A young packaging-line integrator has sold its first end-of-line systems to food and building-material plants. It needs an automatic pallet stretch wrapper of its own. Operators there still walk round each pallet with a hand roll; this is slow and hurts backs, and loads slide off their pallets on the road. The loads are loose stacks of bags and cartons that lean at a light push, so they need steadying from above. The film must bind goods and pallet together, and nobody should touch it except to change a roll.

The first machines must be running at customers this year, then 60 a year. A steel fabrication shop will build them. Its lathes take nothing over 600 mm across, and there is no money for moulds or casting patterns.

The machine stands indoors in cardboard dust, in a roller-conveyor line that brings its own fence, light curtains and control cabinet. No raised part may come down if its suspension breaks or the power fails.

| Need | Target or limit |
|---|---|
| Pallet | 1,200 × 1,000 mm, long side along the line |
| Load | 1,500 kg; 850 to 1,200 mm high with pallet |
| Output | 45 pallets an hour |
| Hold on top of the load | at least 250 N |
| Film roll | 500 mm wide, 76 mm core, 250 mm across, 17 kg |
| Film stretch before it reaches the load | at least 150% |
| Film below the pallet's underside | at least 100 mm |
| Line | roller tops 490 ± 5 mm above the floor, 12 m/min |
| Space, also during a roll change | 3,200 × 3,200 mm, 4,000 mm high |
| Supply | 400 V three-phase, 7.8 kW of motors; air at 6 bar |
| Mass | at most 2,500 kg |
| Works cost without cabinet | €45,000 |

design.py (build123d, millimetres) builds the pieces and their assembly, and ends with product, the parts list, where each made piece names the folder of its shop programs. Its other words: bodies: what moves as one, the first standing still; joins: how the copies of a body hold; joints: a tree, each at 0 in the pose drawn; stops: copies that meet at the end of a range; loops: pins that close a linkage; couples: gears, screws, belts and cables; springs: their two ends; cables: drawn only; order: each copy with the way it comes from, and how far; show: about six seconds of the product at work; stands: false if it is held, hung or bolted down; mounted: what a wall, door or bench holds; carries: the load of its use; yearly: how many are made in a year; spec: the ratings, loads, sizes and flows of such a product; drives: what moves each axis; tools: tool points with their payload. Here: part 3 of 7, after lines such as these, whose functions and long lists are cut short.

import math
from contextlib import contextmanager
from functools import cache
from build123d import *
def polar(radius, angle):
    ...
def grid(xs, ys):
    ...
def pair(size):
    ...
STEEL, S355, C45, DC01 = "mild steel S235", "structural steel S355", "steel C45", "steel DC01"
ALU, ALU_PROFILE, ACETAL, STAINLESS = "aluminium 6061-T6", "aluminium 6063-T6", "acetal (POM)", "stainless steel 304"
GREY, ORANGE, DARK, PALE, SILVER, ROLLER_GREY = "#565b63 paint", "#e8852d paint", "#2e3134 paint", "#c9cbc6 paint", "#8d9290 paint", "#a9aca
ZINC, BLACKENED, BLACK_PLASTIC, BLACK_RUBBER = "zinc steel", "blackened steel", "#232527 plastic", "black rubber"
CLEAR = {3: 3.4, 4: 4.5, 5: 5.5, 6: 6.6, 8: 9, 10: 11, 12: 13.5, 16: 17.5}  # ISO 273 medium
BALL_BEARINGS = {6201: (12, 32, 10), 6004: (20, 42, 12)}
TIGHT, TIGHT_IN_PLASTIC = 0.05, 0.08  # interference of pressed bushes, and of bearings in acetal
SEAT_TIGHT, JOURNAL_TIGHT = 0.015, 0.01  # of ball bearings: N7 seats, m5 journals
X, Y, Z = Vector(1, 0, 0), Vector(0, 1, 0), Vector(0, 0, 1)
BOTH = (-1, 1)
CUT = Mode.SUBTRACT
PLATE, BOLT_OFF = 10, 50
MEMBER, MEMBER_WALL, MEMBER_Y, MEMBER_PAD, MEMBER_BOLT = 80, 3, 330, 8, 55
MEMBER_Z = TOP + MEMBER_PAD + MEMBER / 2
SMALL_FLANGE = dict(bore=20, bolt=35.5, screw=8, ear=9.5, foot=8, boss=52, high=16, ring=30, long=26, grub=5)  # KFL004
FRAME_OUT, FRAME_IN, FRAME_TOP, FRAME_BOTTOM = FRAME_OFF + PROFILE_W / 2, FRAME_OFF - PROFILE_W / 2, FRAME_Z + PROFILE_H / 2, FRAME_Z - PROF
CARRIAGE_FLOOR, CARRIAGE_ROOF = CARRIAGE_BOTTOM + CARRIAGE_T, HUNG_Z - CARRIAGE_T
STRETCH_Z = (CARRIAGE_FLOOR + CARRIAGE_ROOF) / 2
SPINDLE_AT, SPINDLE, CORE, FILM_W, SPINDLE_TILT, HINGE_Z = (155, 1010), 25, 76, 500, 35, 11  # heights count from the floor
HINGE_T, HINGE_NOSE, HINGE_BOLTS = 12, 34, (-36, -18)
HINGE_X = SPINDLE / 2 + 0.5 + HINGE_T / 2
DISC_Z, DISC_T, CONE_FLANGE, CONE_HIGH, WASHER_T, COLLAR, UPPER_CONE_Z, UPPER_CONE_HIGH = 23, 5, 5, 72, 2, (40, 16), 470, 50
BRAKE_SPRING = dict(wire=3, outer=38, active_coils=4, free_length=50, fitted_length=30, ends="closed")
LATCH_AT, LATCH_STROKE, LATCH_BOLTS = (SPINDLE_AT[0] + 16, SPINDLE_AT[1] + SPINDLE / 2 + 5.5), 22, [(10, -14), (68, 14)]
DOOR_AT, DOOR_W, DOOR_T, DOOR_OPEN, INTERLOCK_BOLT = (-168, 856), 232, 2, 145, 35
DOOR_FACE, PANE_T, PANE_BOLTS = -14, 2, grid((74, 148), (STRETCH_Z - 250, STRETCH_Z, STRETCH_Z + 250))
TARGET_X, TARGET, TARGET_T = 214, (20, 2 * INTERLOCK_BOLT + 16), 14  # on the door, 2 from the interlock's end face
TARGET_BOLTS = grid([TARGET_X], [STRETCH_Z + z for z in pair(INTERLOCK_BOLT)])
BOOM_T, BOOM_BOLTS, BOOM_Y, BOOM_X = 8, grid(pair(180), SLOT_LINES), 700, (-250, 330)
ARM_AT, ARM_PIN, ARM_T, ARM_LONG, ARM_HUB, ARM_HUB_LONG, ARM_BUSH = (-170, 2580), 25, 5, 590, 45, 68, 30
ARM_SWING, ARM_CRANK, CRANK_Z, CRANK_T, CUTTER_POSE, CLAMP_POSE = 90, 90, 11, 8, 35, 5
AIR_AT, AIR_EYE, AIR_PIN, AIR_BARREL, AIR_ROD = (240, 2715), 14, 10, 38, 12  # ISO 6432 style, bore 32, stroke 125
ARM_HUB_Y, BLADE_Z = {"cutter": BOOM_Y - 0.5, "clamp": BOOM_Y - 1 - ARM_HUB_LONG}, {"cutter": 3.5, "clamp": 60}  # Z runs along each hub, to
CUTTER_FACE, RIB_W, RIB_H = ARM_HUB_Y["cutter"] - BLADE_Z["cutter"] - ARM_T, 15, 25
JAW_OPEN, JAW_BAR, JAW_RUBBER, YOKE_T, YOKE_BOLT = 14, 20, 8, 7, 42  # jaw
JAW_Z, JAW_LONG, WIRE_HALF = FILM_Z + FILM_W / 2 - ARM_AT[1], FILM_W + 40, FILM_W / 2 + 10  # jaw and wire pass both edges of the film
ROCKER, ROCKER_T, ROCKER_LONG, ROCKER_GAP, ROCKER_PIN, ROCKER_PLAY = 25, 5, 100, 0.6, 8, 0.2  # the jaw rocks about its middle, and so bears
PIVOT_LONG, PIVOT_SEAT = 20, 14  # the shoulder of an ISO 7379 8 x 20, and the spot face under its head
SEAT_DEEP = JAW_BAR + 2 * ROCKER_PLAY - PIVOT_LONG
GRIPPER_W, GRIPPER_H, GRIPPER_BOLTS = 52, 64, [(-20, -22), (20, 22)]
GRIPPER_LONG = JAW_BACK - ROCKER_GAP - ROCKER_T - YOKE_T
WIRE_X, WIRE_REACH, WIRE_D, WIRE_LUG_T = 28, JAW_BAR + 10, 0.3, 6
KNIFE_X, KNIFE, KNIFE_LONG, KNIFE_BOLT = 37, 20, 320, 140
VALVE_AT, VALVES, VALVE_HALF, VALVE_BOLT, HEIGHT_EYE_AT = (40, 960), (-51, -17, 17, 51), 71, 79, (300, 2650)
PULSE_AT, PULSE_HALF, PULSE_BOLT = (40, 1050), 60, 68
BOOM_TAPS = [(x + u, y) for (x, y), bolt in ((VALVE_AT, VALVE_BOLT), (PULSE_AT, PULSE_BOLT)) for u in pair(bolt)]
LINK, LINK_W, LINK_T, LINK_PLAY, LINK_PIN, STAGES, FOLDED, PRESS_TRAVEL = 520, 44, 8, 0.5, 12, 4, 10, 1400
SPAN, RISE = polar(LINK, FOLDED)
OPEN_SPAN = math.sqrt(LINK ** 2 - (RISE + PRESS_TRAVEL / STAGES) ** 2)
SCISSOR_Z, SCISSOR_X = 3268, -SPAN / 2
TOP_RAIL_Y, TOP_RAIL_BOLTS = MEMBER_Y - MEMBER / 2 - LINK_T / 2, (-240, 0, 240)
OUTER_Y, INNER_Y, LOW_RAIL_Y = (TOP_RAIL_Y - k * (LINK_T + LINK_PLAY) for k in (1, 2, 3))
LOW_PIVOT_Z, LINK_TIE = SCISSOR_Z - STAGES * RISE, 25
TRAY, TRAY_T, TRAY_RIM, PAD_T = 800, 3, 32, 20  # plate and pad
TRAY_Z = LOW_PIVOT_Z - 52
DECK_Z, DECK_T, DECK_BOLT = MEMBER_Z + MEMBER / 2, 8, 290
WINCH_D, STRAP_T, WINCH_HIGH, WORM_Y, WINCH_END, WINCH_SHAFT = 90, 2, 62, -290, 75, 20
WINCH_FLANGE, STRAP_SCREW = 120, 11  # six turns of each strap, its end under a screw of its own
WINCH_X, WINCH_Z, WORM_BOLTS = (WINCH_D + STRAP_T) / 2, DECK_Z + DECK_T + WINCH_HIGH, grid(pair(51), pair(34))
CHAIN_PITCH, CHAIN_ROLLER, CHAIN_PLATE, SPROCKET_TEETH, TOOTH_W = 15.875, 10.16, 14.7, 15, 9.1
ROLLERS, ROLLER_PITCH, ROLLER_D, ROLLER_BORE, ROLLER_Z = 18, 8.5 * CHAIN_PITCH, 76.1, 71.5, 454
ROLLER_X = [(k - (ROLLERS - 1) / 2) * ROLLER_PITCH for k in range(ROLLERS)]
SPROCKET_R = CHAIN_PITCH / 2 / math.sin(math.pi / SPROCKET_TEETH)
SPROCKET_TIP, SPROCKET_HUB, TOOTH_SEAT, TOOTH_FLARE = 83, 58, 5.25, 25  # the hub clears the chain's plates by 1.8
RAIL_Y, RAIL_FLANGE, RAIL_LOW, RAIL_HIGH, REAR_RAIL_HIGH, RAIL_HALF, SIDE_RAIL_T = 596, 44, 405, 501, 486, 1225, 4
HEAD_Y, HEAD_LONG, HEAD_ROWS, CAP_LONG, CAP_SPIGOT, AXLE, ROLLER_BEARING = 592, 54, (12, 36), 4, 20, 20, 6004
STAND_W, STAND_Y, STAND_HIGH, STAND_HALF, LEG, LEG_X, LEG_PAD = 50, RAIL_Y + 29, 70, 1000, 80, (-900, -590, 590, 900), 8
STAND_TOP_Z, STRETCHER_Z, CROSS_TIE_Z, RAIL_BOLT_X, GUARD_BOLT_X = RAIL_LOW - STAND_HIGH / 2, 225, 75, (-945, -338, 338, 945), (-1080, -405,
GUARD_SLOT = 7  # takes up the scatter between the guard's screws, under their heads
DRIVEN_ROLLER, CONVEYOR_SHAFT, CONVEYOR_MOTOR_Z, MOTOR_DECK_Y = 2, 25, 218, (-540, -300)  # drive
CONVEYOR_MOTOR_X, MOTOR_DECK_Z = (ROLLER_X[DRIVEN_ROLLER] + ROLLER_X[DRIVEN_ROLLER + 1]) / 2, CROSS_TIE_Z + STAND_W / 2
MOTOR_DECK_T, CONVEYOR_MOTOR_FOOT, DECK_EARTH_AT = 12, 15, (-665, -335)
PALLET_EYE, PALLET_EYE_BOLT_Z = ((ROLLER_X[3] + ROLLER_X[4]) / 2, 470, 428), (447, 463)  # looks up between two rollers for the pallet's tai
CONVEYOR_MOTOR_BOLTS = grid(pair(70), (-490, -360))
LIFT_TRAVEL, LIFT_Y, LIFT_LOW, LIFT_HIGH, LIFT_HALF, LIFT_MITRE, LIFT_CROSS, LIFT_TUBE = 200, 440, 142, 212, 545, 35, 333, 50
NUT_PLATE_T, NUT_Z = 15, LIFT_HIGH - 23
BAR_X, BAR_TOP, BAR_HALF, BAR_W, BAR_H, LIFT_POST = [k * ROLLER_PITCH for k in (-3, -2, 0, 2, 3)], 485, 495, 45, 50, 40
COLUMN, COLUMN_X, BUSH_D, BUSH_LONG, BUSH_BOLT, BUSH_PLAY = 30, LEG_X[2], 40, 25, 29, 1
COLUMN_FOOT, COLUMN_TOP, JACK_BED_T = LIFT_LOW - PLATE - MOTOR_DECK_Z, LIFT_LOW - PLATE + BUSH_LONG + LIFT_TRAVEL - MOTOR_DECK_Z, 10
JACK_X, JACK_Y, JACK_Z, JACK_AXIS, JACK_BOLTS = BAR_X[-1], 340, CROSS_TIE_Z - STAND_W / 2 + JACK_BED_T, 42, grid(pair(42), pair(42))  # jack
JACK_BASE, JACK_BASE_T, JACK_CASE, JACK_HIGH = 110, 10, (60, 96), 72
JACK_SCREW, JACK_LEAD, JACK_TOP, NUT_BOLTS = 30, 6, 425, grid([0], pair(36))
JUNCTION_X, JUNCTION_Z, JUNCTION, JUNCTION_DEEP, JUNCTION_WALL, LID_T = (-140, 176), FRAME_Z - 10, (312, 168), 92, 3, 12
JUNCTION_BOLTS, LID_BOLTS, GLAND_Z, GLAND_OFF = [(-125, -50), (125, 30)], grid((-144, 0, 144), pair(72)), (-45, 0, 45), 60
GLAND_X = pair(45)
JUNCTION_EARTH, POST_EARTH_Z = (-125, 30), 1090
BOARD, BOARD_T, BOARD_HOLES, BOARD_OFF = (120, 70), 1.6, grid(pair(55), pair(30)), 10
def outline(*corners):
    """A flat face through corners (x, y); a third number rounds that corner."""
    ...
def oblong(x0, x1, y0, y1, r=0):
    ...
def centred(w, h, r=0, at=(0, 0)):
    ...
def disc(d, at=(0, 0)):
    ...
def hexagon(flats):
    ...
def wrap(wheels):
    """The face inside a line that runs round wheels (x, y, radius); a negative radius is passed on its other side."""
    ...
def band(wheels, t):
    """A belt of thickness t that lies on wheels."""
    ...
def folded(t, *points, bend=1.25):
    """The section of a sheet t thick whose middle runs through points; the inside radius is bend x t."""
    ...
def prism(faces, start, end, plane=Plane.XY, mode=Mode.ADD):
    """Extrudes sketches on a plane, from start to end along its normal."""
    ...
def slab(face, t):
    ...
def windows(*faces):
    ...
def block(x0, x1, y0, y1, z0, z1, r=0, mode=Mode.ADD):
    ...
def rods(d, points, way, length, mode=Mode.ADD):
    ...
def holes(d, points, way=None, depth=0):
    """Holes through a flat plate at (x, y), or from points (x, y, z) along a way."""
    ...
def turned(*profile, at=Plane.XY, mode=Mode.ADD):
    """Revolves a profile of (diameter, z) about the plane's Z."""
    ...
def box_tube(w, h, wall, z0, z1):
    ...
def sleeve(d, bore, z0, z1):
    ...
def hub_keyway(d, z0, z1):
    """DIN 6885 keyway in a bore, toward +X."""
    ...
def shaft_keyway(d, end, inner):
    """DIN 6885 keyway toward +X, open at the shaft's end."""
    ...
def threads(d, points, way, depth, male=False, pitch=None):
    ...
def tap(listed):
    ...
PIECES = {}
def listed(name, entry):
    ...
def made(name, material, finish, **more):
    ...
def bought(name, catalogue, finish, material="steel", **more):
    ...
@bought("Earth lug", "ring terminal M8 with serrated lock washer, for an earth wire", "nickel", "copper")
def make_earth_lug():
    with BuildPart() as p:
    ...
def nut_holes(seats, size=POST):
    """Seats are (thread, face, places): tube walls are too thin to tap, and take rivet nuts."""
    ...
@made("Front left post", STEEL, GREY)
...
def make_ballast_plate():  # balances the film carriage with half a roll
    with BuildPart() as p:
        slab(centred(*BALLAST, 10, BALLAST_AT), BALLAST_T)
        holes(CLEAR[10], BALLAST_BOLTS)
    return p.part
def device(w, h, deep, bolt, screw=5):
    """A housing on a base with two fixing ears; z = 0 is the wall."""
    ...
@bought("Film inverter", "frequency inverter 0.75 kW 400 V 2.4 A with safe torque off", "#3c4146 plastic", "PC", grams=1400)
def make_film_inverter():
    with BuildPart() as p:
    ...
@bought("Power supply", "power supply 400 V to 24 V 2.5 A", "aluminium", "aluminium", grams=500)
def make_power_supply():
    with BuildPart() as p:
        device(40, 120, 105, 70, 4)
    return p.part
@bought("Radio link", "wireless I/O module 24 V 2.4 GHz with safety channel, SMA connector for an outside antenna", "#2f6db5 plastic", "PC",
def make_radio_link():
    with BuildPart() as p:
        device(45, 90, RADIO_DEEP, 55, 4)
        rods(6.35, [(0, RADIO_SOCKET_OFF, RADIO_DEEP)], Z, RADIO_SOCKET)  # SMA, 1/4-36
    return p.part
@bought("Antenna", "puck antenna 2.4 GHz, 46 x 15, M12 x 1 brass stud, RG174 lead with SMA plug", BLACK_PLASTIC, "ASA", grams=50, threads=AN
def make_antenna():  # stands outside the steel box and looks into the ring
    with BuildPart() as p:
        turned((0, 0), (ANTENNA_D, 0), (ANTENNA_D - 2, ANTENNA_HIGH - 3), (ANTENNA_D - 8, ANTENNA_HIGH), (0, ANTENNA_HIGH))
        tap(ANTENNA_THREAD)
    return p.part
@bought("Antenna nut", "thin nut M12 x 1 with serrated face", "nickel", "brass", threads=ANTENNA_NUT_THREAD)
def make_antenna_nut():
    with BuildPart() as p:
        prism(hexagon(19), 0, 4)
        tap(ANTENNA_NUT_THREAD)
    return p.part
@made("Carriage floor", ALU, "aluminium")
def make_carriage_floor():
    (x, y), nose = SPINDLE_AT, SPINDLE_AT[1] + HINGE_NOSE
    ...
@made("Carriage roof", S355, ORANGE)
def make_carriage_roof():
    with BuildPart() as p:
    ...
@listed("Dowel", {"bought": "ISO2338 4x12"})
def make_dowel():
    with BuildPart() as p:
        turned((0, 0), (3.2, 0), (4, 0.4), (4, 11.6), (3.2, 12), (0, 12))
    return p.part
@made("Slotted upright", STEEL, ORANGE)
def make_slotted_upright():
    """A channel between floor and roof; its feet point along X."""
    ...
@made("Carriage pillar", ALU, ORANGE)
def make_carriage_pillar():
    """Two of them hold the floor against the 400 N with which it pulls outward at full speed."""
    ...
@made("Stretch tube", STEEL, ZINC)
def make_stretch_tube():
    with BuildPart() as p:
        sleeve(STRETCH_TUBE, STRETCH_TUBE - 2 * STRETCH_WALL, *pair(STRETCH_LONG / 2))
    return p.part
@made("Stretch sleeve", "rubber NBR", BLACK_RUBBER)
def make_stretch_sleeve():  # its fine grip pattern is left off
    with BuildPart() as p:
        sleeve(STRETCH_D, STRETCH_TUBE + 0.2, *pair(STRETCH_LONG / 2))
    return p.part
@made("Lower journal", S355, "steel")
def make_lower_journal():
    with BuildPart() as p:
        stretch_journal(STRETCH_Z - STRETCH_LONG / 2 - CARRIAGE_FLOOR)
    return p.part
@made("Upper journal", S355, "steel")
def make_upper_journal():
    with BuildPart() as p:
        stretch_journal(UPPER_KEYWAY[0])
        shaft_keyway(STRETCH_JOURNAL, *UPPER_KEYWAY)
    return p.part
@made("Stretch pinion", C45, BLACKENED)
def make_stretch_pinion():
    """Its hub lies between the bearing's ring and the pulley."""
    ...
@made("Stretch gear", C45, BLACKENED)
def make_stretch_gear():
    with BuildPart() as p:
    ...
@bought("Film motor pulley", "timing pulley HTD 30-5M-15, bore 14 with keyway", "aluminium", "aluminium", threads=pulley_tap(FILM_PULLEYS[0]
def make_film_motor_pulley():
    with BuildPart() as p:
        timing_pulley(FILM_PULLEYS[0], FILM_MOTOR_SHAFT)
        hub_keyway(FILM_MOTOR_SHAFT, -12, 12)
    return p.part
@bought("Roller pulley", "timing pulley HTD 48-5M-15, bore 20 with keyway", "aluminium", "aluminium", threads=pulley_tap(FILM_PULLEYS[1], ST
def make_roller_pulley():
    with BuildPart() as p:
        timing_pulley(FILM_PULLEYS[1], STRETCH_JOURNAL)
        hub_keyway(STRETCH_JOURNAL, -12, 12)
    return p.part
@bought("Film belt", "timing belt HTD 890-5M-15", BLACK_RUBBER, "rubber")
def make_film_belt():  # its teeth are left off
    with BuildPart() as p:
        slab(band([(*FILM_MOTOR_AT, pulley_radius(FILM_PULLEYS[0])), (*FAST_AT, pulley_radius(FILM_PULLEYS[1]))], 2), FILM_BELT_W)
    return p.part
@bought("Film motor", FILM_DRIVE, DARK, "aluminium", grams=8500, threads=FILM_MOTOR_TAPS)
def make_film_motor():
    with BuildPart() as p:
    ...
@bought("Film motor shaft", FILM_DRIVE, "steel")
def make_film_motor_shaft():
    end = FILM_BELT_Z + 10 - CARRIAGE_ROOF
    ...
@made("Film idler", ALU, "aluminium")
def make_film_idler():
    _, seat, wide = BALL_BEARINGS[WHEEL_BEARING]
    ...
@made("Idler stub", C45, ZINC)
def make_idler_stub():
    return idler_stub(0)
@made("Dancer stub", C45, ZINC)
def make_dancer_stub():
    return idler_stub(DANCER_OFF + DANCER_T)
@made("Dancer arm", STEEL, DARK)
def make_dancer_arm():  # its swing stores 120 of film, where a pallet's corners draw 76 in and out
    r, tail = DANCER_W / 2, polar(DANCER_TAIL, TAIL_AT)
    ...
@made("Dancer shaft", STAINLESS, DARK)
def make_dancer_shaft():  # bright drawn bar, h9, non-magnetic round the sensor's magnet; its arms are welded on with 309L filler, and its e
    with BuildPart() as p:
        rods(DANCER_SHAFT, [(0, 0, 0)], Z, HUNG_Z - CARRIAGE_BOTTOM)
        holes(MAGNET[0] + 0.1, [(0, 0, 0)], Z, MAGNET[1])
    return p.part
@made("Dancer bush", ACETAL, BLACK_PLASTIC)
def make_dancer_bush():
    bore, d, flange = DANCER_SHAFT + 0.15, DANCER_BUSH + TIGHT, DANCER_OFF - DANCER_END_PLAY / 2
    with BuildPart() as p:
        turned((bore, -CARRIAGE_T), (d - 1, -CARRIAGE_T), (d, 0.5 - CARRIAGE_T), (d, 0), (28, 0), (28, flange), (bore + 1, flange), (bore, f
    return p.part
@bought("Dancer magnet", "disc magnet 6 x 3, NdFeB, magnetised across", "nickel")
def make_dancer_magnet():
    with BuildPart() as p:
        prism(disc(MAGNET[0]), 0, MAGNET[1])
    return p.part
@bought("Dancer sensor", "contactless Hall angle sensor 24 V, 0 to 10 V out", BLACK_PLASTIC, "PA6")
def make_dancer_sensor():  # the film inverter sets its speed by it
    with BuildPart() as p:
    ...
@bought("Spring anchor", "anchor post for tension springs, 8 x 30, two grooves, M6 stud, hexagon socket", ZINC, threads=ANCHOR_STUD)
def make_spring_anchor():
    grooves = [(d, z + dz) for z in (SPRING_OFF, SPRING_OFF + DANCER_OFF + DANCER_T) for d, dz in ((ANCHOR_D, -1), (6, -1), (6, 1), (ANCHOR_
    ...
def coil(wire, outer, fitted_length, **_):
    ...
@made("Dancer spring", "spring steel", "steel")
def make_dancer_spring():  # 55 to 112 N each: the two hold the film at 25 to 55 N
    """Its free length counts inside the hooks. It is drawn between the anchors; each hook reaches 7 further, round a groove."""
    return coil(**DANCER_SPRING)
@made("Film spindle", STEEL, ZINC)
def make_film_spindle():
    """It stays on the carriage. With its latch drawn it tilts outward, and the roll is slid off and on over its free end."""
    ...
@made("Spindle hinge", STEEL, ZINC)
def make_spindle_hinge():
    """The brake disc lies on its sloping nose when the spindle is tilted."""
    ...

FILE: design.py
@made("Spindle pin", C45, ZINC)
def make_spindle_pin():
    return clip_pin(2 * HINGE_X + HINGE_T + 1)


@made("Brake disc", STEEL, ZINC)
def make_brake_disc():  # the lower cone rubs on it with 0.7 to 1.5 N m, from the empty to the full roll
    with BuildPart() as p:
        slab(disc(80), DISC_T)
        holes(SPINDLE + 0.2, [(0, 0)])
    return p.part


@made("Lower core cone", ACETAL, "#e8852d plastic")
def make_lower_core_cone():  # takes a 76 mm film core, which stands on its flange; it turns with the roll on the spindle
    bore = SPINDLE + 0.3
    with BuildPart() as p:
        turned((bore + 6, 0), (99, 0), (100, 0.5), (100, CONE_FLANGE), (CORE - 0.5, CONE_FLANGE), (CORE - 0.5, CONE_HIGH - 20), (CORE - 12, CONE_HIGH), (bore, CONE_HIGH), (bore, 3))
    return p.part


@made("Upper core cone", ACETAL, "#303234 plastic")
def make_upper_core_cone():  # turns between two collars, but is listed with the spindle
    bore = SPINDLE + 0.3
    with BuildPart() as p:
        turned((bore + 1, 0), (CORE - 8, 0), (CORE - 0.5, 8), (CORE - 0.5, UPPER_CONE_HIGH - 20), (CORE - 20, UPPER_CONE_HIGH), (bore, UPPER_CONE_HIGH), (bore, 0.5))
    return p.part


@made("Brake washer", STEEL, ZINC)
def make_brake_washer():
    with BuildPart() as p:
        slab(disc(44), WASHER_T)
        holes(SPINDLE + 0.3, [(0, 0)])
    return p.part


@made("Brake spring", "spring steel", "steel")
def make_brake_spring():  # 96 N; its collar sets the brake
    return coil(**BRAKE_SPRING)


COLLAR_TAP = threads(8, [(COLLAR[0] / 2, 0, COLLAR[1] / 2)], -X, 8.5)


@bought("Spindle collar", "set collar DIN 705 A 25", ZINC, threads=COLLAR_TAP)
def make_spindle_collar():
    with BuildPart() as p:
        sleeve(COLLAR[0], SPINDLE + 0.05, 0, COLLAR[1])
        tap(COLLAR_TAP)
    return p.part


LATCH, LATCH_TAPS = "sprung slam latch, bolt 10 x 8, stroke 22, with two-channel safety switch 24 V", threads(5, [(x, y, 0) for x, y in LATCH_BOLTS], -Z, 10)


@bought("Latch housing", LATCH, "#c0281e paint", "aluminium", threads=LATCH_TAPS)
def make_latch_housing():  # under the roof; its bolt closes the spindle's slot
    with BuildPart() as p:
        block(0, 80, -20, 20, -14, 0, 3)
        block(0, 80, -5.1, 5.1, -11.1, -2.9, mode=CUT)
        block(20, 30 + LATCH_STROKE, -8.2, 8.2, -11.1, -2.9, mode=CUT)
        tap(LATCH_TAPS)
    return p.part


@bought("Latch bolt", LATCH, ZINC)
def make_latch_bolt():
    with BuildPart() as p:
        prism(outline((-LATCH_STROKE, -5), (86, -5), (86, 5), (14 - LATCH_STROKE, 5), (-LATCH_STROKE, -4)), -11, -3)
        block(20, 30, -8, 8, -11, -3)
        block(86, 94, -5, 38, -20, -3, 3)  # finger grip
    return p.part


@made("Carriage door", STEEL, DARK)
def make_carriage_door():
    """About its upright hinge line; with its pane it guards the nip of the stretch rollers."""
    low, high = CARRIAGE_FLOOR + 0.3 + DOOR_T / 2, CARRIAGE_ROOF - 0.3 - DOOR_T / 2
    with BuildPart() as p:
        prism(folded(DOOR_T, (9, low), (DOOR_FACE - DOOR_T / 2, low), (DOOR_FACE - DOOR_T / 2, high), (9, high)), -10, DOOR_W, Plane.YZ)
        prism([oblong(x, x + 62, low + 30, high - 30, 10) for x in (6, 80, 154)], 10, 20, Plane.XZ, CUT)
        prism(centred(*TARGET, 3, (TARGET_X, STRETCH_Z)), -DOOR_FACE, DOOR_T - DOOR_FACE, Plane.XZ)  # seat of the interlock's target
        holes(6.4, [(0, 0, low - 2)], Z, high - low + 4)
        holes(4, [(x, DOOR_FACE, z) for x, z in PANE_BOLTS + TARGET_BOLTS], -Y, DOOR_T)
    return p.part


@made("Door pane", "PC", "clear")
def make_door_pane():  # closes the door's windows
    with BuildPart() as p:
        slab(oblong(-2, DOOR_W - 8, CARRIAGE_FLOOR + 15, CARRIAGE_ROOF - 15, 5), PANE_T)
        holes(CLEAR[5], PANE_BOLTS + TARGET_BOLTS)  # wide, for the plastic's growth
    return p.part


@bought("Door interlock", "coded two-channel safety switch 24 V with a permanent holding magnet", "#c0281e plastic", "PA6")
def make_door_interlock():
    with BuildPart() as p:
        block(-10, 50, -INTERLOCK_BOLT - 8, INTERLOCK_BOLT + 8, 0, 15, 3)
        holes(CLEAR[5], grid([0], pair(INTERLOCK_BOLT)))
    return p.part


@bought("Interlock target", "coded target with a keeper plate, passive, for the door interlock", "#c0281e plastic", "PA6")
def make_interlock_target():
    with BuildPart() as p:
        prism(centred(*TARGET, 3), 0, TARGET_T)
        holes(CLEAR[4], grid([0], pair(INTERLOCK_BOLT)))
    return p.part


# ---------------------------------------------------------------- film clamp and cutter

@made("Clamp boom", STEEL, DARK)
def make_clamp_boom():
    with BuildPart() as p:
        slab(outline((BOOM_X[0], BOOM_Y), (BOOM_X[1], BOOM_Y), (210, FRAME_OUT, 15), (-210, FRAME_OUT, 15)), BOOM_T)
        holes(CLEAR[8], BOOM_BOLTS)
        holes(5, BOOM_TAPS)
        windows(oblong(-150, 190, BOOM_Y + 50, 890, 25))
    return p.part


@made("Clamp wall", STEEL, DARK)
def make_clamp_wall():
    with BuildPart() as p:
        slab(outline((BOOM_X[0], FRAME_TOP), (BOOM_X[0], 2530, 25), (BOOM_X[1], 2530, 25), (BOOM_X[1], FRAME_TOP)), PLATE)
        holes(CLEAR[12], [ARM_AT])
        holes(CLEAR[10], [AIR_AT])
        holes(12, [HEIGHT_EYE_AT])  # M12 x 1
        windows(oblong(-90, 180, 2575, 2740, 25))
    return p.part


@made("Boom rib", STEEL, DARK)
def make_boom_rib():
    with BuildPart() as p:
        slab(outline((0, 0), (0, -150), (15, -150), (320, -15), (320, 0)), 6)
    return p.part


@made("Arm pin", C45, "steel")
def make_arm_pin():
    length = 2 * ARM_HUB_LONG + 1.5
    with BuildPart() as p:
        turned((0, 25), (12, 25), (12, 0), (ARM_PIN - 2.05, 0), (ARM_PIN - 0.05, 1), (ARM_PIN - 0.05, length), (35, length), (35, length + 5), (33, length + 6), (0, length + 6))
    return p.part


@made("Cylinder post", C45, ZINC)
def make_cylinder_post():
    """One pin carries the rear eyes of both cylinders."""
    length = air_y("clamp") - BOOM_Y
    with BuildPart() as p:
        turned((0, 16), (10, 16), (10, 0), (24, 0), (25, 0.5), (25, 20), (AIR_PIN + 5.95, 20), (AIR_PIN + 5.95, 7.5 - length), (8, 7.5 - length), (8, -length - 15), (0, -length - 15))
    return p.part


def air_y(arm):
    return ARM_HUB_Y[arm] - CRANK_Z - CRANK_T - 1 - AIR_EYE / 2


@made("Clamp arm", STEEL, SILVER)
def make_clamp_arm():
    with BuildPart() as p:
        slab(outline((-60, 35, 25), (-60, -120, 100), (-22, -ARM_LONG, 12), (30, -ARM_LONG, 12), (50, -120, 100), (50, 35, 25)), ARM_T)
        holes(ARM_HUB + 0.3, [(0, 0)])
    return p.part


@made("Cutter arm", STEEL, SILVER)
def make_cutter_arm():
    with BuildPart() as p:
        slab(outline((-32, 35, 25), (-32, -420, 100), (-20, -ARM_LONG, 12), (48, -ARM_LONG, 12), (48, -250, 30), (32, -180, 30), (32, 35, 25)), ARM_T)
        holes(ARM_HUB + 0.3, [(0, 0)])
        holes(5, [(x, JAW_Z + y) for x, y in GRIPPER_BOLTS + grid([KNIFE_X], pair(KNIFE_BOLT))])
    return p.part


@made("Arm crank", STEEL, SILVER)
def make_arm_crank():
    with BuildPart() as p:
        slab(wrap([(0, 0, 19), (ARM_CRANK, 0, 15)]), CRANK_T)
        holes(ARM_HUB, [(0, 0)])
        holes(8, [(ARM_CRANK, 0)])
    return p.part


def arm_rib(end):
    """Carries the jaw's force from an arm to its hub."""
    with BuildPart() as p:
        block(*pair(RIB_W / 2), end, -ARM_HUB / 2, 0, RIB_H)
    return p.part


@made("Anvil bar", STEEL, SILVER)
def make_anvil_bar():  # it and the jaw reach past the arms' ends to span the flat film, which is not gathered into a rope
    return arm_rib(JAW_Z - JAW_LONG / 2)


@made("Cutter rib", STEEL, SILVER)
def make_cutter_rib():
    return arm_rib(JAW_Z + GRIPPER_H / 2 + 2)


@made("Arm hub", STEEL, SILVER)
def make_arm_hub():  # its bore is reamed after the arm is welded on
    with BuildPart() as p:
        turned((ARM_BUSH + 1, 0), (ARM_HUB - 1, 0), (ARM_HUB, 0.5), (ARM_HUB, ARM_HUB_LONG - 0.5), (ARM_HUB - 1, ARM_HUB_LONG), (ARM_BUSH + 1, ARM_HUB_LONG), (ARM_BUSH, ARM_HUB_LONG - 0.5), (ARM_BUSH, 0.5))
    return p.part


@bought("Arm bush", "sintered bronze bush 25 x 30 x 25", "bronze", "bronze")
def make_arm_bush():
    with BuildPart() as p:
        sleeve(ARM_BUSH + TIGHT, ARM_PIN + 0.03, 0, 25)
    return p.part


def air_length(swing):
    """From the cylinder's rear eye to the crank, with the arm so many degrees from plumb."""
    return Vector(*ARM_AT) + polar(ARM_CRANK, 45 + swing) - Vector(*AIR_AT)


AIR_SHUT = air_length(0).length
AIR_STROKE = air_length(ARM_SWING).length - AIR_SHUT
AIR_NOSE, AIR_FLOOR = AIR_SHUT - 55, 70
CYLINDER = "air cylinder, bore 32, double acting, 6 bar, with adjustable end cushions, two reed switches and a sprung end lock for 500 N that holds the rod when fully out"


@bought("Air cylinder", CYLINDER, "aluminium", "aluminium", grams=570)
def make_air_cylinder():
    """Along X from its rear eye, whose pin lies along Z."""
    with BuildPart() as p:
        slab(wrap([(0, 0, 15), (40, 0, 12)]), AIR_EYE)
        turned((0, 38), (AIR_BARREL + 2, 38), (AIR_BARREL + 2, 65), (AIR_BARREL - 3, 65), (AIR_BARREL - 3, AIR_NOSE - 45), (AIR_BARREL + 2, AIR_NOSE - 45), (AIR_BARREL + 2, AIR_NOSE - 18), (26, AIR_NOSE - 18), (26, AIR_NOSE),
               (AIR_ROD + 0.1, AIR_NOSE), (AIR_ROD + 0.1, AIR_NOSE - 45), (32, AIR_NOSE - 45), (32, AIR_FLOOR), (0, AIR_FLOOR), at=Plane.YZ)
        rods(10, [(50, 18, 0), (AIR_NOSE - 30, 18, 0)], Y, 12)  # ports
        holes(AIR_PIN + 6, [(0, 0)])
    return p.part


@bought("Piston rod", CYLINDER, "chrome")
def make_piston_rod():
    """Along -X from its rod eye."""
    with BuildPart() as p:
        slab(wrap([(0, 0, 14), (-30, 0, 9)]), AIR_EYE)
        tail, head = AIR_FLOOR - AIR_SHUT, AIR_NOSE - 45 - AIR_STROKE - AIR_SHUT
        turned((0, tail), (31.9, tail), (31.9, head), (AIR_ROD, head), (AIR_ROD, -46), (AIR_EYE, -46), (AIR_EYE, -32), (0, -32), at=Plane.YZ)
        holes(AIR_PIN + 0.05, [(0, 0)])
    return p.part


SHOULDER_THREAD = threads(8, [(0, 0, -16)], -Z, 13, male=True)


@bought("Shoulder screw", "shoulder screw ISO 7379 10 x 16, M8", BLACKENED, threads=SHOULDER_THREAD)
def make_shoulder_screw():
    with BuildPart() as p:
        turned((0, -16), (AIR_PIN, -16), (AIR_PIN, 0), (16, 0), (16, 7), (0, 7))
        prism(hexagon(5), 3, 7, mode=CUT)
        tap(SHOULDER_THREAD)
    return p.part


@made("Eye spacer", ALU, "aluminium")
def make_eye_spacer():
    return spacer(22, AIR_PIN + 6.2, air_y("cutter") - air_y("clamp") - AIR_EYE - 0.4)


@made("Eye washer", STEEL, ZINC)
def make_eye_washer():
    with BuildPart() as p:
        slab(disc(25), 3)
        holes(CLEAR[8], [(0, 0)])
    return p.part

@made("Jaw bar", ALU, "aluminium")
def make_jaw_bar():
    with BuildPart() as p:
        block(*pair(JAW_BAR / 2), *pair(JAW_LONG / 2), 0, JAW_BAR)
        holes(5, [(0, y, 0) for y in pair(WIRE_HALF)], Z, 14)
        holes(ROCKER_PIN, [(-JAW_BAR / 2, 0, JAW_BAR / 2)], X, JAW_BAR)
        holes(PIVOT_SEAT, [(JAW_BAR / 2, 0, JAW_BAR / 2)], -X, SEAT_DEEP)
    return p.part


ROCKER_X, ROCKER_Z = ROCKER_T + ROCKER_PLAY + JAW_BAR / 2, ROCKER_T + ROCKER_GAP + JAW_BAR / 2  # the jaw's middle, from the bracket's corner
PIVOT_THREAD = threads(6, [(0, 0, 0)], -Z, 11, male=True)


@made("Jaw bracket", STEEL, ZINC)
def make_jaw_bracket():  # bright angle 25 x 25 x 5
    with BuildPart() as p:
        prism(outline((0, 0), (ROCKER, 0), (ROCKER, ROCKER_T), (ROCKER_T, ROCKER_T), (ROCKER_T, ROCKER), (0, ROCKER)), *pair(ROCKER_LONG / 2), Plane.XZ)
        holes(5, [(ROCKER_X, y, 0) for y in pair(YOKE_BOLT)], Z, ROCKER_T)
        holes(6, [(0, 0, ROCKER_Z)], X, ROCKER_T)
    return p.part


@bought("Jaw pivot", "shoulder screw ISO 7379 8 x 20, M6", BLACKENED, threads=PIVOT_THREAD)
def make_jaw_pivot():
    with BuildPart() as p:
        turned((0, 0), (ROCKER_PIN - 0.04, 0), (ROCKER_PIN - 0.04, PIVOT_LONG), (13, PIVOT_LONG), (13, PIVOT_LONG + 5.5), (0, PIVOT_LONG + 5.5))
        prism(hexagon(4), PIVOT_LONG + 2, PIVOT_LONG + 5.5, mode=CUT)
        tap(PIVOT_THREAD)
    return p.part


@made("Jaw rubber", "foam", BLACK_RUBBER)
def make_jaw_rubber():  # firm sponge rubber: the jaw sinks 1.5 into it, more than bar and arms bend
    with BuildPart() as p:
        slab(centred(RIB_W, JAW_LONG, 2), JAW_RUBBER)
    return p.part


@made("Wire lug", STEEL, ZINC)
def make_wire_lug():
    with BuildPart() as p:
        slab(oblong(-JAW_BAR / 2, WIRE_X + 10, -10, 10, 5), WIRE_LUG_T)
        holes(CLEAR[5], [(0, 0)])
        holes(6, [(WIRE_X, 0)])
    return p.part


@bought("Air knife", "air knife 320, 20 x 20, 6 bar", "aluminium", "aluminium", grams=260)
def make_air_knife():  # blows the cut end onto the load, where it clings
    half = KNIFE / 2
    with BuildPart() as p:
        block(-half, half, *pair(KNIFE_LONG / 2), 0, KNIFE)
        block(half - 3, half - 2, *pair(KNIFE_LONG / 2 - 5), KNIFE - 4, KNIFE, mode=CUT)
        holes(CLEAR[5], grid([0], pair(KNIFE_BOLT)))
    return p.part


GRIPPER = "guided compact air cylinder, bore 25, stroke 20, 6 bar"  # it meets the anvil with 6 of its stroke to spare
GRIPPER_RODS = [(0, y, GRIPPER_LONG) for y in (-22, 0, 22)]


@bought("Jaw cylinder", GRIPPER, "aluminium", "aluminium")
def make_jaw_cylinder():
    with BuildPart() as p:
        prism(centred(GRIPPER_W, GRIPPER_H, 3), 0, GRIPPER_LONG)
        holes(8.1, GRIPPER_RODS, -Z, 37)
        holes(CLEAR[5], GRIPPER_BOLTS)
        holes(9.5, [(x, y, GRIPPER_LONG) for x, y in GRIPPER_BOLTS], -Z, 5)
    return p.part


@bought("Jaw cylinder yoke", GRIPPER, "steel")
def make_jaw_cylinder_yoke():
    with BuildPart() as p:
        prism(centred(22, ROCKER_LONG, 3), GRIPPER_LONG, GRIPPER_LONG + YOKE_T)
        rods(8, GRIPPER_RODS, -Z, 36)
        holes(CLEAR[5], grid([0], pair(YOKE_BOLT)))
    return p.part


POST_STUD = threads(6, [(0, 0, 0)], -Z, WIRE_LUG_T, male=True)


@bought("Wire post", "ceramic feed-through with sprung terminal for a 24 V 100 W cutting wire, M6", "white plastic", "ceramic", threads=POST_STUD)
def make_wire_post():
    with BuildPart() as p:
        turned((0, 0), (16, 0), (16, 18), (7, 18), (7, WIRE_REACH - WIRE_D), (0, WIRE_REACH - WIRE_D))
        tap(POST_STUD)
    return p.part


@bought("Valve block", "valve terminal, four 5/2 solenoid valves 24 V 1 W with exhaust throttles, with bus I/O module: 8 inputs, 2 outputs", "#b8bcc0 plastic", "aluminium", grams=850)
def make_valve_block():
    with BuildPart() as p:
        device(70, 2 * VALVE_HALF, 28, VALVE_BOLT)
        for y in VALVES:
            block(-48, 48, y - 12, y + 12, 28, 60, 3)
    return p.part


@bought("Pulse unit", "capacitor discharge unit for a cutting wire: 0.12 F, charged from 24 V through 47 ohms", "#3c4146 plastic", "PC", grams=500)
def make_pulse_unit():  # a pulse is 35 J and no more, even if its output sticks
    with BuildPart() as p:
        device(60, 2 * PULSE_HALF, 60, PULSE_BOLT)
    return p.part


# ---------------------------------------------------------------- top press

@made("Scissor link", STEEL, ORANGE)
def make_scissor_link():
    with BuildPart() as p:
        slab(centred(LINK + LINK_W, LINK_W, LINK_W / 2), LINK_T)
        holes(LINK_PIN + 0.1, grid((-LINK / 2, 0, LINK / 2), [0]))
    return p.part


@made("Inner link tie", STEEL, ORANGE)
def make_inner_link_tie():
    with BuildPart() as p:
        sleeve(LINK_TIE, LINK_TIE - 4, *pair(INNER_Y - LINK_T / 2))
    return p.part


@made("Outer link tie", STEEL, ORANGE)
def make_outer_link_tie():
    with BuildPart() as p:
        sleeve(LINK_TIE, LINK_TIE - 4, *pair(OUTER_Y - LINK_T / 2))
    return p.part


def grip(plates):
    return plates * (LINK_T + LINK_PLAY)


def clip_pin(g):
    """A headed pin that grips g, with the groove of a DIN 6799 clip, size 10."""
    with BuildPart() as p:
        turned((0, 3), (17, 3), (18, 2.5), (18, 0), (LINK_PIN, 0), (LINK_PIN, -g), (10, -g), (10, -g - 1.3), (LINK_PIN, -g - 1.3), (LINK_PIN, -g - 3.5), (LINK_PIN - 1, -g - 4), (0, -g - 4))
    return p.part


@made("Short pin", C45, ZINC)
def make_short_pin():
    return clip_pin(grip(2))


@made("Long pin", C45, ZINC)
def make_long_pin():
    return clip_pin(grip(3))


@made("Pin spacer", ACETAL, BLACK_PLASTIC)
def make_pin_spacer():
    return spacer(25, LINK_PIN + 0.3, LINK_T)


@listed("E-clip", {"bought": "DIN6799 10"})
def make_e_clip():
    with BuildPart() as p:
        sleeve(20.4, 10, 0, 1.2)
        block(0, 12, -4.2, 4.2, 0, 1.2, mode=CUT)
    return p.part


def pivot_and_slot(z):
    return [disc(LINK_PIN + 0.2, (SCISSOR_X, z)), oblong(SCISSOR_X + OPEN_SPAN - 6.1, SCISSOR_X + SPAN + 6.1, z - 6.1, z + 6.1, 6.1)]


@made("Top rail", STEEL, DARK)
def make_top_rail():
    with BuildPart() as p:
        slab(oblong(-300, 300, SCISSOR_Z - 22, DECK_Z - 10, 10), LINK_T)
        windows(*pivot_and_slot(SCISSOR_Z))
        holes(CLEAR[8], grid(TOP_RAIL_BOLTS, [MEMBER_Z]))
    return p.part


@made("Low rail", STEEL, ORANGE)
def make_low_rail():
    with BuildPart() as p:
        slab(oblong(-300, 300, TRAY_Z + TRAY_T, LOW_PIVOT_Z + 22), LINK_T)
        windows(oblong(-215, -60, LOW_PIVOT_Z + 5, LOW_PIVOT_Z + 50, 5))  # clears the lowest link tie
        windows(*pivot_and_slot(LOW_PIVOT_Z))
    return p.part


@made("Press plate", STEEL, DARK)
def make_press_plate():
    edge = TRAY / 2 - TRAY_T / 2
    section = folded(TRAY_T, (-edge, TRAY_RIM), (-edge, TRAY_T / 2), (edge, TRAY_T / 2), (edge, TRAY_RIM))
    with BuildPart() as p:
        for plane in (Plane.XZ, Plane.YZ):
            prism(section, *pair(TRAY / 2 - 4 * TRAY_T), plane)
    return p.part


@made("Strap lug", STEEL, DARK)
def make_strap_lug():
    with BuildPart() as p:
        slab(oblong(-35, 35, 0, 40), LINK_T)
        windows(centred(44, 10, 5, (0, 23)))
    return p.part


@made("Press pad", "foam", "#3a3d40 foam")
def make_press_pad():
    with BuildPart() as p:
        slab(centred(TRAY - 30, TRAY - 30, 30), PAD_T)
    return p.part


@made("Winch deck", STEEL, DARK)
def make_winch_deck():
    with BuildPart() as p:
        slab(centred(2 * DECK_BOLT + 50, 2 * MEMBER_Y + MEMBER, 10), DECK_T)
        holes(CLEAR[8], grid(pair(DECK_BOLT), pair(MEMBER_Y)))
        holes(8, [(WINCH_X + u, WORM_Y + 50 + v) for u, v in WORM_BOLTS])
        windows(centred(50, 70, 10), oblong(-270, -70, -150, 275, 30), oblong(140, 270, -275, 275, 30), oblong(-50, 120, 130, 260, 30))
    return p.part


@made("Winch stand", STEEL, DARK)
def make_winch_stand():
    with BuildPart() as p:
        slab(outline((-55, -WINCH_HIGH), (55, -WINCH_HIGH), (55, 35, 15), (-55, 35, 15)), 8)
        holes(WINCH_SHAFT + 10, [(0, 0)])
        holes(8, grid(pair(SMALL_FLANGE["bolt"]), [0]))
    return p.part


WORM_DRIVE = "worm gear motor 0.37 kW 400 V, 40:1, spring brake, encoder, rotary limit switch, solid output shaft"


@bought("Press gear motor", WORM_DRIVE, "#1f3a6e paint", "aluminium", grams=11000)
def make_press_gear_motor():
    """About its output shaft, which lies along Y."""
    with BuildPart() as p:
        prism(oblong(-60, 60, 8 - WINCH_HIGH, 84, 14), -24, 24, Plane.XZ)
        block(-62, 62, -46, 46, -WINCH_HIGH, 8 - WINCH_HIGH, 5)
        for side in BOTH:
            turned((0, 24), (84, 24), (84, 42), (56, 42), (56, 47), (0, 47), at=Plane(origin=(0, 0, 0), z_dir=Y * side))
        rods(60, [(-60, 0, 40)], -X, 22)
        finned_motor(Plane(origin=(-82, 0, 40), z_dir=-X), 138, 260, 16)
        block(-200, -120, -38, 38, 95, 135, 6)  # terminal box
        holes(WINCH_SHAFT + 0.2, [(0, -50, 0)], Y, 100)
        holes(CLEAR[8], [(x, y, -WINCH_HIGH) for x, y in WORM_BOLTS], Z, 8)
    return p.part


@bought("Press output shaft", WORM_DRIVE, "steel")
def make_press_output_shaft():
    with BuildPart() as p:
        rods(WINCH_SHAFT, [(0, 0, WORM_Y)], Z, WINCH_END + 30 - WORM_Y)
        shaft_keyway(WINCH_SHAFT, WINCH_END + 30, -30)
    return p.part


@made("Winch drum", ALU, "aluminium")
def make_winch_drum():
    bore = WINCH_SHAFT
    with BuildPart() as p:
        turned((bore + 2, -26), (WINCH_FLANGE, -26), (WINCH_FLANGE, -22), (WINCH_D, -22), (WINCH_D, -1), (WINCH_FLANGE, -1), (WINCH_FLANGE, 1), (WINCH_D, 1), (WINCH_D, 22), (WINCH_FLANGE, 22), (WINCH_FLANGE, 26), (45, 26), (45, 43), (43, 44), (bore + 2, 44), (bore, 43), (bore, -25))
        hub_keyway(bore, -26, 44)
        holes(6, [(22.5, 0, 35)], -X, 11)
        holes(5, [(0, WINCH_D / 2, z) for z in pair(STRAP_SCREW)], -Y, 14)
    return p.part


# ---------------------------------------------------------------- conveyor and pallet lift

def side_rail(high):
    t, out = SIDE_RAIL_T / 2, RAIL_FLANGE
    prism(folded(SIDE_RAIL_T, (out, RAIL_LOW + t), (t, RAIL_LOW + t), (t, high - t), (out, high - t)), *pair(RAIL_HALF), Plane.XZ)
    holes(CLEAR[10], [(0, y, ROLLER_Z) for y in ROLLER_X], X, SIDE_RAIL_T)
    holes(CLEAR[8], [(STAND_Y - RAIL_Y, y, RAIL_LOW) for y in RAIL_BOLT_X], Z, SIDE_RAIL_T)


@made("Front rail", STEEL, DARK)
def make_front_rail():
    with BuildPart() as p:
        side_rail(RAIL_HIGH)
        holes(4, [(STAND_Y - RAIL_Y, y, RAIL_HIGH) for y in GUARD_BOLT_X], -Z, SIDE_RAIL_T)
    return p.part


@made("Rear rail", STEEL, DARK)
def make_rear_rail():
    with BuildPart() as p:
        side_rail(REAR_RAIL_HIGH)
        holes(CLEAR[4], [(0, -PALLET_EYE[0], z) for z in PALLET_EYE_BOLT_Z], X, SIDE_RAIL_T)
    return p.part


@made("Photocell bracket", STEEL, DARK)
def make_photocell_bracket():
    reach, top = RAIL_Y - PALLET_EYE[1], PALLET_EYE[2]
    with BuildPart() as p:
        prism(folded(4, (2, PALLET_EYE_BOLT_Z[1] + 10), (2, top - 2), (reach + 15, top - 2)), -13, 13, Plane.XZ)
        holes(4, [(0, 0, z) for z in PALLET_EYE_BOLT_Z], X, 4)
        holes(12, [(reach, 0, top)], -Z, 4)  # M12 x 1
    return p.part


@made("Chain guard", STEEL, DARK)
def make_chain_guard():
    inner = RAIL_Y - HEAD_Y + HEAD_LONG + 2
    with BuildPart() as p:
        prism(folded(1.5, (RAIL_FLANGE, 0.75), (-inner, 0.75), (-inner, -7)), *pair(RAIL_HALF), Plane.XZ)
        windows(*(centred(CLEAR[4], GUARD_SLOT, CLEAR[4] / 2, at) for at in grid([STAND_Y - RAIL_Y], GUARD_BOLT_X)))
    return p.part


@made("Roller tube", STEEL, ROLLER_GREY)
def make_roller_tube():
    with BuildPart() as p:
        sleeve(ROLLER_D, ROLLER_BORE, 0, 2 * HEAD_Y - HEAD_LONG - CAP_LONG)
    return p.part


def roller_end(long):
    """The bearing seat and the spigot that centres it in the tube, as the first part of a profile."""
    _, seat, wide = BALL_BEARINGS[ROLLER_BEARING]
    spigot = ROLLER_BORE - 0.5
    return [(ROLLER_D, long), (spigot, long), (spigot, long + CAP_SPIGOT - 2), (spigot - 2, long + CAP_SPIGOT), (36, long + CAP_SPIGOT), (36, wide + 1), (seat - SEAT_TIGHT, wide + 1), (seat - SEAT_TIGHT, 0.5), (seat + 1, 0)]


def sprocket():
    apex = SPROCKET_R - TOOTH_SEAT / math.sin(math.radians(TOOTH_FLARE))
    wide = 20 * math.tan(math.radians(TOOTH_FLARE))
    gap = outline((apex + 20, -wide), (apex + 20, wide), (apex, 0, TOOTH_SEAT))
    return (disc(SPROCKET_TIP) - [gap.rotate(Axis.Z, 360 * k / SPROCKET_TEETH) for k in range(SPROCKET_TEETH)]).face()


def sprocket_rows():
    for z in HEAD_ROWS:
        prism(Face(sprocket().outer_wire(), [disc(SPROCKET_HUB - 4).outer_wire()]), z - TOOTH_W / 2, z + TOOTH_W / 2)


def head_profile():
    return [*roller_end(HEAD_LONG), (SPROCKET_HUB, 0), (SPROCKET_HUB, HEAD_LONG - 4), (ROLLER_D, HEAD_LONG - 4)]


def drive_profile():
    return [(CONVEYOR_SHAFT + 1, 64), (CONVEYOR_SHAFT, 63.5), (CONVEYOR_SHAFT, 0.5), (CONVEYOR_SHAFT + 1, 0), (SPROCKET_HUB, 0), (SPROCKET_HUB, 63), (SPROCKET_HUB - 2, 64)]


@made("Sprocket head", C45, ROLLER_GREY)
def make_sprocket_head():
    with BuildPart() as p:
        turned(*head_profile())
        sprocket_rows()
    return p.part


@made("Roller cap", STEEL, ROLLER_GREY)
def make_roller_cap():
    with BuildPart() as p:
        turned(*roller_end(CAP_LONG), (ROLLER_D - 2, 0), (ROLLER_D, 1))
    return p.part


@made("Roller axle", C45, "steel")
def make_roller_axle():  # bright drawn bar, h9: the inner rings stand still on it and may slide
    with BuildPart() as p:
        rods(AXLE, [(0, 0, -RAIL_Y)], Z, 2 * RAIL_Y)
        for end in BOTH:
            holes(10, [(0, 0, end * RAIL_Y)], -Z * end, 22)
    return p.part


@made("Axle spacer", STEEL, ZINC)
def make_axle_spacer():
    """Between rail and bearing: it keeps the sprockets in line."""
    return spacer(26, AXLE + 0.3, RAIL_Y - HEAD_Y + 0.7)


@made("Drive sprocket", C45, ZINC)
def make_drive_sprocket():
    with BuildPart() as p:
        turned(*drive_profile())
        sprocket_rows()
        hub_keyway(CONVEYOR_SHAFT, 0, 64)
        holes(8, [(SPROCKET_HUB / 2, 0, 54)], -X, 17)
    return p.part


def roller_chain(centres):
    """Two rows of side plates, with the rollers of both free spans between them."""
    wheels, clear = [(x, 0, SPROCKET_R - CHAIN_PLATE / 2) for x in (0, centres)], 2 * CHAIN_PITCH
    with BuildPart() as p:
        for side in BOTH:
            prism(band(wheels, CHAIN_PLATE), *sorted((side * 4.8, side * 7.8)))
        count = int((centres - 2 * clear) / CHAIN_PITCH) + 1
        rods(CHAIN_ROLLER, [(centres / 2 + (k - (count - 1) / 2) * CHAIN_PITCH, y, -5) for k in range(count) for y in pair(SPROCKET_R)], Z, 10)
    return p.part


DRIVE_CHAIN = math.hypot(ROLLER_PITCH / 2, ROLLER_Z - CONVEYOR_MOTOR_Z)


@bought("Roller chain", "roller chain ISO 10B-1, 32 links", BLACKENED, grams=480)
def make_roller_chain():
    return roller_chain(ROLLER_PITCH)


@bought("Drive chain", "roller chain ISO 10B-1, 46 links", BLACKENED, grams=690)
def make_drive_chain():
    return roller_chain(DRIVE_CHAIN)


def stand_tube(w, h, z0, z1):
    with BuildPart() as p:
        box_tube(w, h, 3, z0, z1)
    return p.part


RAIL_SEATS = [(8, Y, grid([0], RAIL_BOLT_X))]


@made("Stand beam", STEEL, DARK)
def make_stand_beam():
    with BuildPart() as p:
        box_tube(STAND_W, STAND_HIGH, 4, *pair(STAND_HALF))
        nut_holes(RAIL_SEATS, STAND_HIGH)
    return p.part


@made("Stand leg", STEEL, DARK)
def make_stand_leg():
    return stand_tube(LEG, STAND_W, LEG_PAD, RAIL_LOW - STAND_HIGH)


@made("Leg pad", STEEL, DARK)
def make_leg_pad():
    with BuildPart() as p:
        slab(oblong(-55, 55, -40, 85, 10), LEG_PAD)
        holes(CLEAR[12], [(0, 58)])
    return p.part


@made("Stretcher", STEEL, DARK)
def make_stretcher():
    return stand_tube(30, 40, *pair(LEG_X[3] + LEG / 2))


@made("Stand tie", STEEL, DARK)
def make_stand_tie():
    return stand_tube(STAND_W, STAND_W, *pair(STAND_Y - STAND_W / 2))


@made("Motor deck", STEEL, DARK)
def make_motor_deck():
    with BuildPart() as p:
        slab(oblong(LEG_X[0] - 15, LEG_X[1] - 5, MOTOR_DECK_Y[0], MOTOR_DECK_Y[1], 8), MOTOR_DECK_T)
        windows(centred(200, 120, 20, (LEG_X[1] + 40, -LIFT_Y)))
        holes(10, [(CONVEYOR_MOTOR_X + u, y) for u, y in CONVEYOR_MOTOR_BOLTS])
        holes(8, [DECK_EARTH_AT])
    return p.part


CONVEYOR_DRIVE = "helical gear motor 0.75 kW 400 V, 28:1, foot mounted"


@bought("Conveyor gear motor", CONVEYOR_DRIVE, DARK, "cast iron", grams=24000)
def make_conveyor_gear_motor():
    """About its output shaft, which lies along Y."""
    floor = MOTOR_DECK_Z + MOTOR_DECK_T - CONVEYOR_MOTOR_Z
    with BuildPart() as p:
        prism(oblong(-56, 56, floor + CONVEYOR_MOTOR_FOOT, 60, 22), 340, 520, Plane.XZ)
        block(-85, 85, -510, -340, floor, floor + CONVEYOR_MOTOR_FOOT, 8)
        finned_motor(Plane(origin=(0, -340, -10), z_dir=Y), 158, 260)
        block(-40, 40, -300, -210, 50, 100, 6)  # terminal box
        holes(CONVEYOR_SHAFT + 0.2, [(0, -520, 0)], Y, 100)
        holes(45.4, [(0, 119.8 - HEAD_Y, 0)], Y, 20.4)
        holes(CLEAR[10], [(x, y, floor) for x, y in CONVEYOR_MOTOR_BOLTS], Z, CONVEYOR_MOTOR_FOOT)
    return p.part


@bought("Conveyor motor shaft", CONVEYOR_DRIVE, "steel")
def make_conveyor_motor_shaft():
    with BuildPart() as p:
        rods(CONVEYOR_SHAFT, [(0, 0, 0)], Z, HEAD_Y - 422)
        rods(45, [(0, 0, 120)], Z, 20)
        shaft_keyway(CONVEYOR_SHAFT, 0, 66)
    return p.part


@made("Jack rail", STEEL, DARK)
def make_jack_rail():
    with BuildPart() as p:
        box_tube(60, 40, 3, *pair(LEG_X[2] + STAND_W / 2))
    return p.part


@made("Jack foot", STEEL, DARK)
def make_jack_foot():
    """Under each jack: it takes the load straight to the floor."""
    with BuildPart() as p:
        slab(centred(140, 80, 10), PLATE)
    return p.part


@made("Jack bed", STEEL, DARK)
def make_jack_bed():
    """Keeps two jacks in line with the bevel box between them."""
    with BuildPart() as p:
        slab(centred(JACK_BASE + 5, 2 * JACK_Y + JACK_BASE + 5, 8), JACK_BED_T)
        holes(10, [(u, y + v) for y in (-JACK_Y, 0, JACK_Y) for u, v in JACK_BOLTS])
        windows(*(centred(60, 200, 20, (0, y)) for y in pair(JACK_Y / 2)))
    return p.part


JACK = "lead screw jack set: four 10 kN jacks 6:1 with rotating Tr30x6 screws and travelling nuts, two bevel boxes, shafts, brake motor 1.5 kW 400 V, limit switches"
JACK_MOTOR = (-40, 290)  # along X


def jack_case():
    prism(centred(JACK_BASE, JACK_BASE, 8), 0, JACK_BASE_T)
    prism(centred(*JACK_CASE, 10), JACK_BASE_T, JACK_HIGH)
    holes(CLEAR[10], [(x, y, 0) for x, y in JACK_BOLTS], Z, JACK_BASE_T)


@bought("Screw jack", JACK, "#1f3a6e paint", "cast iron", grams=3200)
def make_screw_jack():
    with BuildPart() as p:
        jack_case()
        holes(JACK_SCREW + 0.2, [(0, 0, JACK_HIGH)], -Z, 60)
    return p.part


@bought("Bevel box", JACK, "#1f3a6e paint", "cast iron", grams=3200)
def make_bevel_box():
    with BuildPart() as p:
        jack_case()
    return p.part


@bought("Jack motor", JACK, "#1f3a6e paint", "aluminium", grams=18000)
def make_jack_motor():
    """Flanged to the right bevel box; its shaft runs through to the left one."""
    tail, flange = JACK_MOTOR
    with BuildPart() as p:
        rods(56, [(flange, 0, 0)], X, JACK_X - JACK_CASE[0] / 2 - flange)
        finned_motor(Plane(origin=(flange, 0, 0), z_dir=-X), 170, flange - tail)
        block(170, 260, -40, 40, 66, 108, 6)  # terminal box
    return p.part


def line_shaft(length):
    """With a coupling at each end."""
    with BuildPart() as p:
        turned((0, 0), (36, 0), (36, 45), (20, 45), (20, length - 45), (36, length - 45), (36, length), (0, length))
    return p.part


@bought("Jack side shaft", JACK, "steel", grams=900)
def make_jack_side_shaft():
    return line_shaft(JACK_Y - JACK_CASE[1])


@bought("Jack through shaft", JACK, "steel", grams=1100)
def make_jack_through_shaft():
    return line_shaft(JACK_X - JACK_CASE[0] / 2 + JACK_MOTOR[0])


@bought("Jack screw", JACK, "steel")
def make_jack_screw():  # its thread is left off
    with BuildPart() as p:
        turned((0, 12.2), (JACK_SCREW, 12.2), (JACK_SCREW, JACK_TOP - JACK_Z - 2), (JACK_SCREW - 4, JACK_TOP - JACK_Z), (0, JACK_TOP - JACK_Z))
    return p.part


NUT_TAPS = threads(10, [(x, y, 0) for x, y in NUT_BOLTS], -Z, 16)


@bought("Jack nut", JACK, "bronze", "bronze", threads=NUT_TAPS)
def make_jack_nut():
    ears = [(*at, 12) for at in NUT_BOLTS]
    with BuildPart() as p:
        prism(wrap([ears[1], (0, 0, 28), ears[0], (0, 0, 28)]), -16, 0)
        rods(46, [(0, 0, -16)], -Z, 32)
        holes(JACK_SCREW + 0.2, [(0, 0)])
        tap(NUT_TAPS)
    return p.part


@made("Lift side", STEEL, ORANGE)
def make_lift_side():
    with BuildPart() as p:
        box_tube(LIFT_TUBE, LIFT_HIGH - LIFT_LOW, 4, *pair(LIFT_HALF))
        for end in BOTH:
            split(bisect_by=Plane(origin=(0, 0, end * (LIFT_HALF - LIFT_MITRE)), z_dir=(0, -1, -end)))
    return p.part


@made("Lift cross tube", STEEL, ORANGE)
def make_lift_cross_tube():
    with BuildPart() as p:
        box_tube(LIFT_TUBE, LIFT_HIGH - LIFT_LOW, 4, *pair(LIFT_Y - LIFT_TUBE / 2))
    return p.part


@made("Nut plate", STEEL, ORANGE)
def make_nut_plate():
    """In the corner between a cross tube and a side."""
    cross, side = LIFT_CROSS + LIFT_TUBE / 2 - JACK_X, LIFT_Y - LIFT_TUBE / 2 - JACK_Y
    with BuildPart() as p:
        slab(outline((cross, -60), (40, -60, 25), (40, side), (cross, side)), NUT_PLATE_T)
        holes(JACK_SCREW + 8, [(0, 0)])
        holes(CLEAR[10], NUT_BOLTS)
    return p.part


@made("Guide ear", STEEL, ORANGE)
def make_guide_ear():
    with BuildPart() as p:
        slab(oblong(-150, 42, -42, 42, 15), PLATE)
        holes(BUSH_D + 1.5, [(0, 0)])  # the bush is set to its column before its screws are tightened
        holes(6, grid([0], pair(BUSH_BOLT)))
    return p.part


@made("Guide bush", "phosphor bronze", "bronze")
def make_guide_bush():
    """Short and loose: it takes a knock from the side and ends the travel, and cannot cock on its column."""
    bore = COLUMN + BUSH_PLAY
    with BuildPart() as p:
        turned((bore + 1, -PLATE), (BUSH_D - 1, -PLATE), (BUSH_D, 0.5 - PLATE), (BUSH_D, 0), (75, 0), (75, 6), (BUSH_D, 6), (BUSH_D, BUSH_LONG - PLATE), (bore + 1, BUSH_LONG - PLATE),
               (bore, BUSH_LONG - PLATE - 0.5), (bore, 0.5 - PLATE))
        holes(7.5, grid([0], pair(BUSH_BOLT)))
    return p.part


@made("Guide column", S355, "steel")
def make_guide_column():
    with BuildPart() as p:
        turned((0, 0), (38, 0), (40, 1), (40, COLUMN_FOOT), (COLUMN, COLUMN_FOOT), (COLUMN, COLUMN_TOP - 1), (COLUMN - 2, COLUMN_TOP), (10, COLUMN_TOP), (10, COLUMN_TOP - 22), (0, COLUMN_TOP - 22))
    return p.part


@made("Stop washer", STEEL, ZINC)
def make_stop_washer():
    with BuildPart() as p:
        slab(disc(42), 5)
        holes(CLEAR[10], [(0, 0)])
    return p.part


@made("Lift post", STEEL, GREY)
def make_lift_post():
    return stand_tube(LIFT_POST, LIFT_POST, LIFT_HIGH, BAR_TOP - BAR_H)


@made("Lift bar", STEEL, SILVER)
def make_lift_bar():
    with BuildPart() as p:
        box_tube(BAR_W, BAR_H, 3, *pair(BAR_HALF))
    return p.part

PIECES["Centre post"], PIECES["Centre bar"] = ({**PIECES[name], "finish": ORANGE} for name in ("Lift post", "Lift bar"))


# ---------------------------------------------------------------- wiring

LID_TAPS = threads(4, [(x, y, JUNCTION_DEEP) for x, y in LID_BOLTS], -Z, 12)
GLAND_TAPS = [t for s in BOTH for t in threads(16, [(s * JUNCTION[0] / 2, y, GLAND_OFF) for y in GLAND_Z], -X * s, JUNCTION_WALL, pitch=1.5)]
GLAND_TAPS += threads(16, [(x, JUNCTION[1] / 2, GLAND_OFF) for x in GLAND_X], -Y, JUNCTION_WALL, pitch=1.5)
FLOOR_TAPS = threads(3, [(x, y, JUNCTION_WALL + 3) for x, y in BOARD_HOLES], -Z, 6)


@bought("Junction box", "die-cast enclosure 312 x 168 x 104, IP65", PALE, "aluminium", threads=LID_TAPS + GLAND_TAPS + FLOOR_TAPS)
def make_junction_box():
    w, h = JUNCTION
    with BuildPart() as p:
        prism(centred(w, h, 8), 0, JUNCTION_DEEP)
        prism(centred(w - 2 * JUNCTION_WALL, h - 2 * JUNCTION_WALL, 5), JUNCTION_WALL, JUNCTION_DEEP, mode=CUT)
        prism([centred(20, 20, 5, at) for at in LID_BOLTS], JUNCTION_WALL, JUNCTION_DEEP)
        rods(10, [(x, y, JUNCTION_WALL) for x, y in BOARD_HOLES], Z, 3)
        holes(CLEAR[8], [(x, y, 0) for x, y in (*JUNCTION_BOLTS, JUNCTION_EARTH)], Z, JUNCTION_WALL)
        tap(LID_TAPS + GLAND_TAPS + FLOOR_TAPS)
    return p.part


@bought("Junction lid", "lid with gasket for enclosure 312 x 168", PALE, "aluminium")
def make_junction_lid():
    w, h = JUNCTION
    with BuildPart() as p:
        prism(centred(w, h, 8), 0, LID_T)
        chamfer(p.edges().group_by(Axis.Z)[-1], 2)
        prism(centred(w - 50, h - 44, 5), 0, LID_T - JUNCTION_WALL, mode=CUT)
        holes(CLEAR[4], LID_BOLTS)
        holes(8.5, [(x, y, LID_T) for x, y in LID_BOLTS], -Z, 4)
    return p.part


GLAND_THREAD = threads(16, [(0, 0, 0)], -Z, 8, male=True, pitch=1.5)
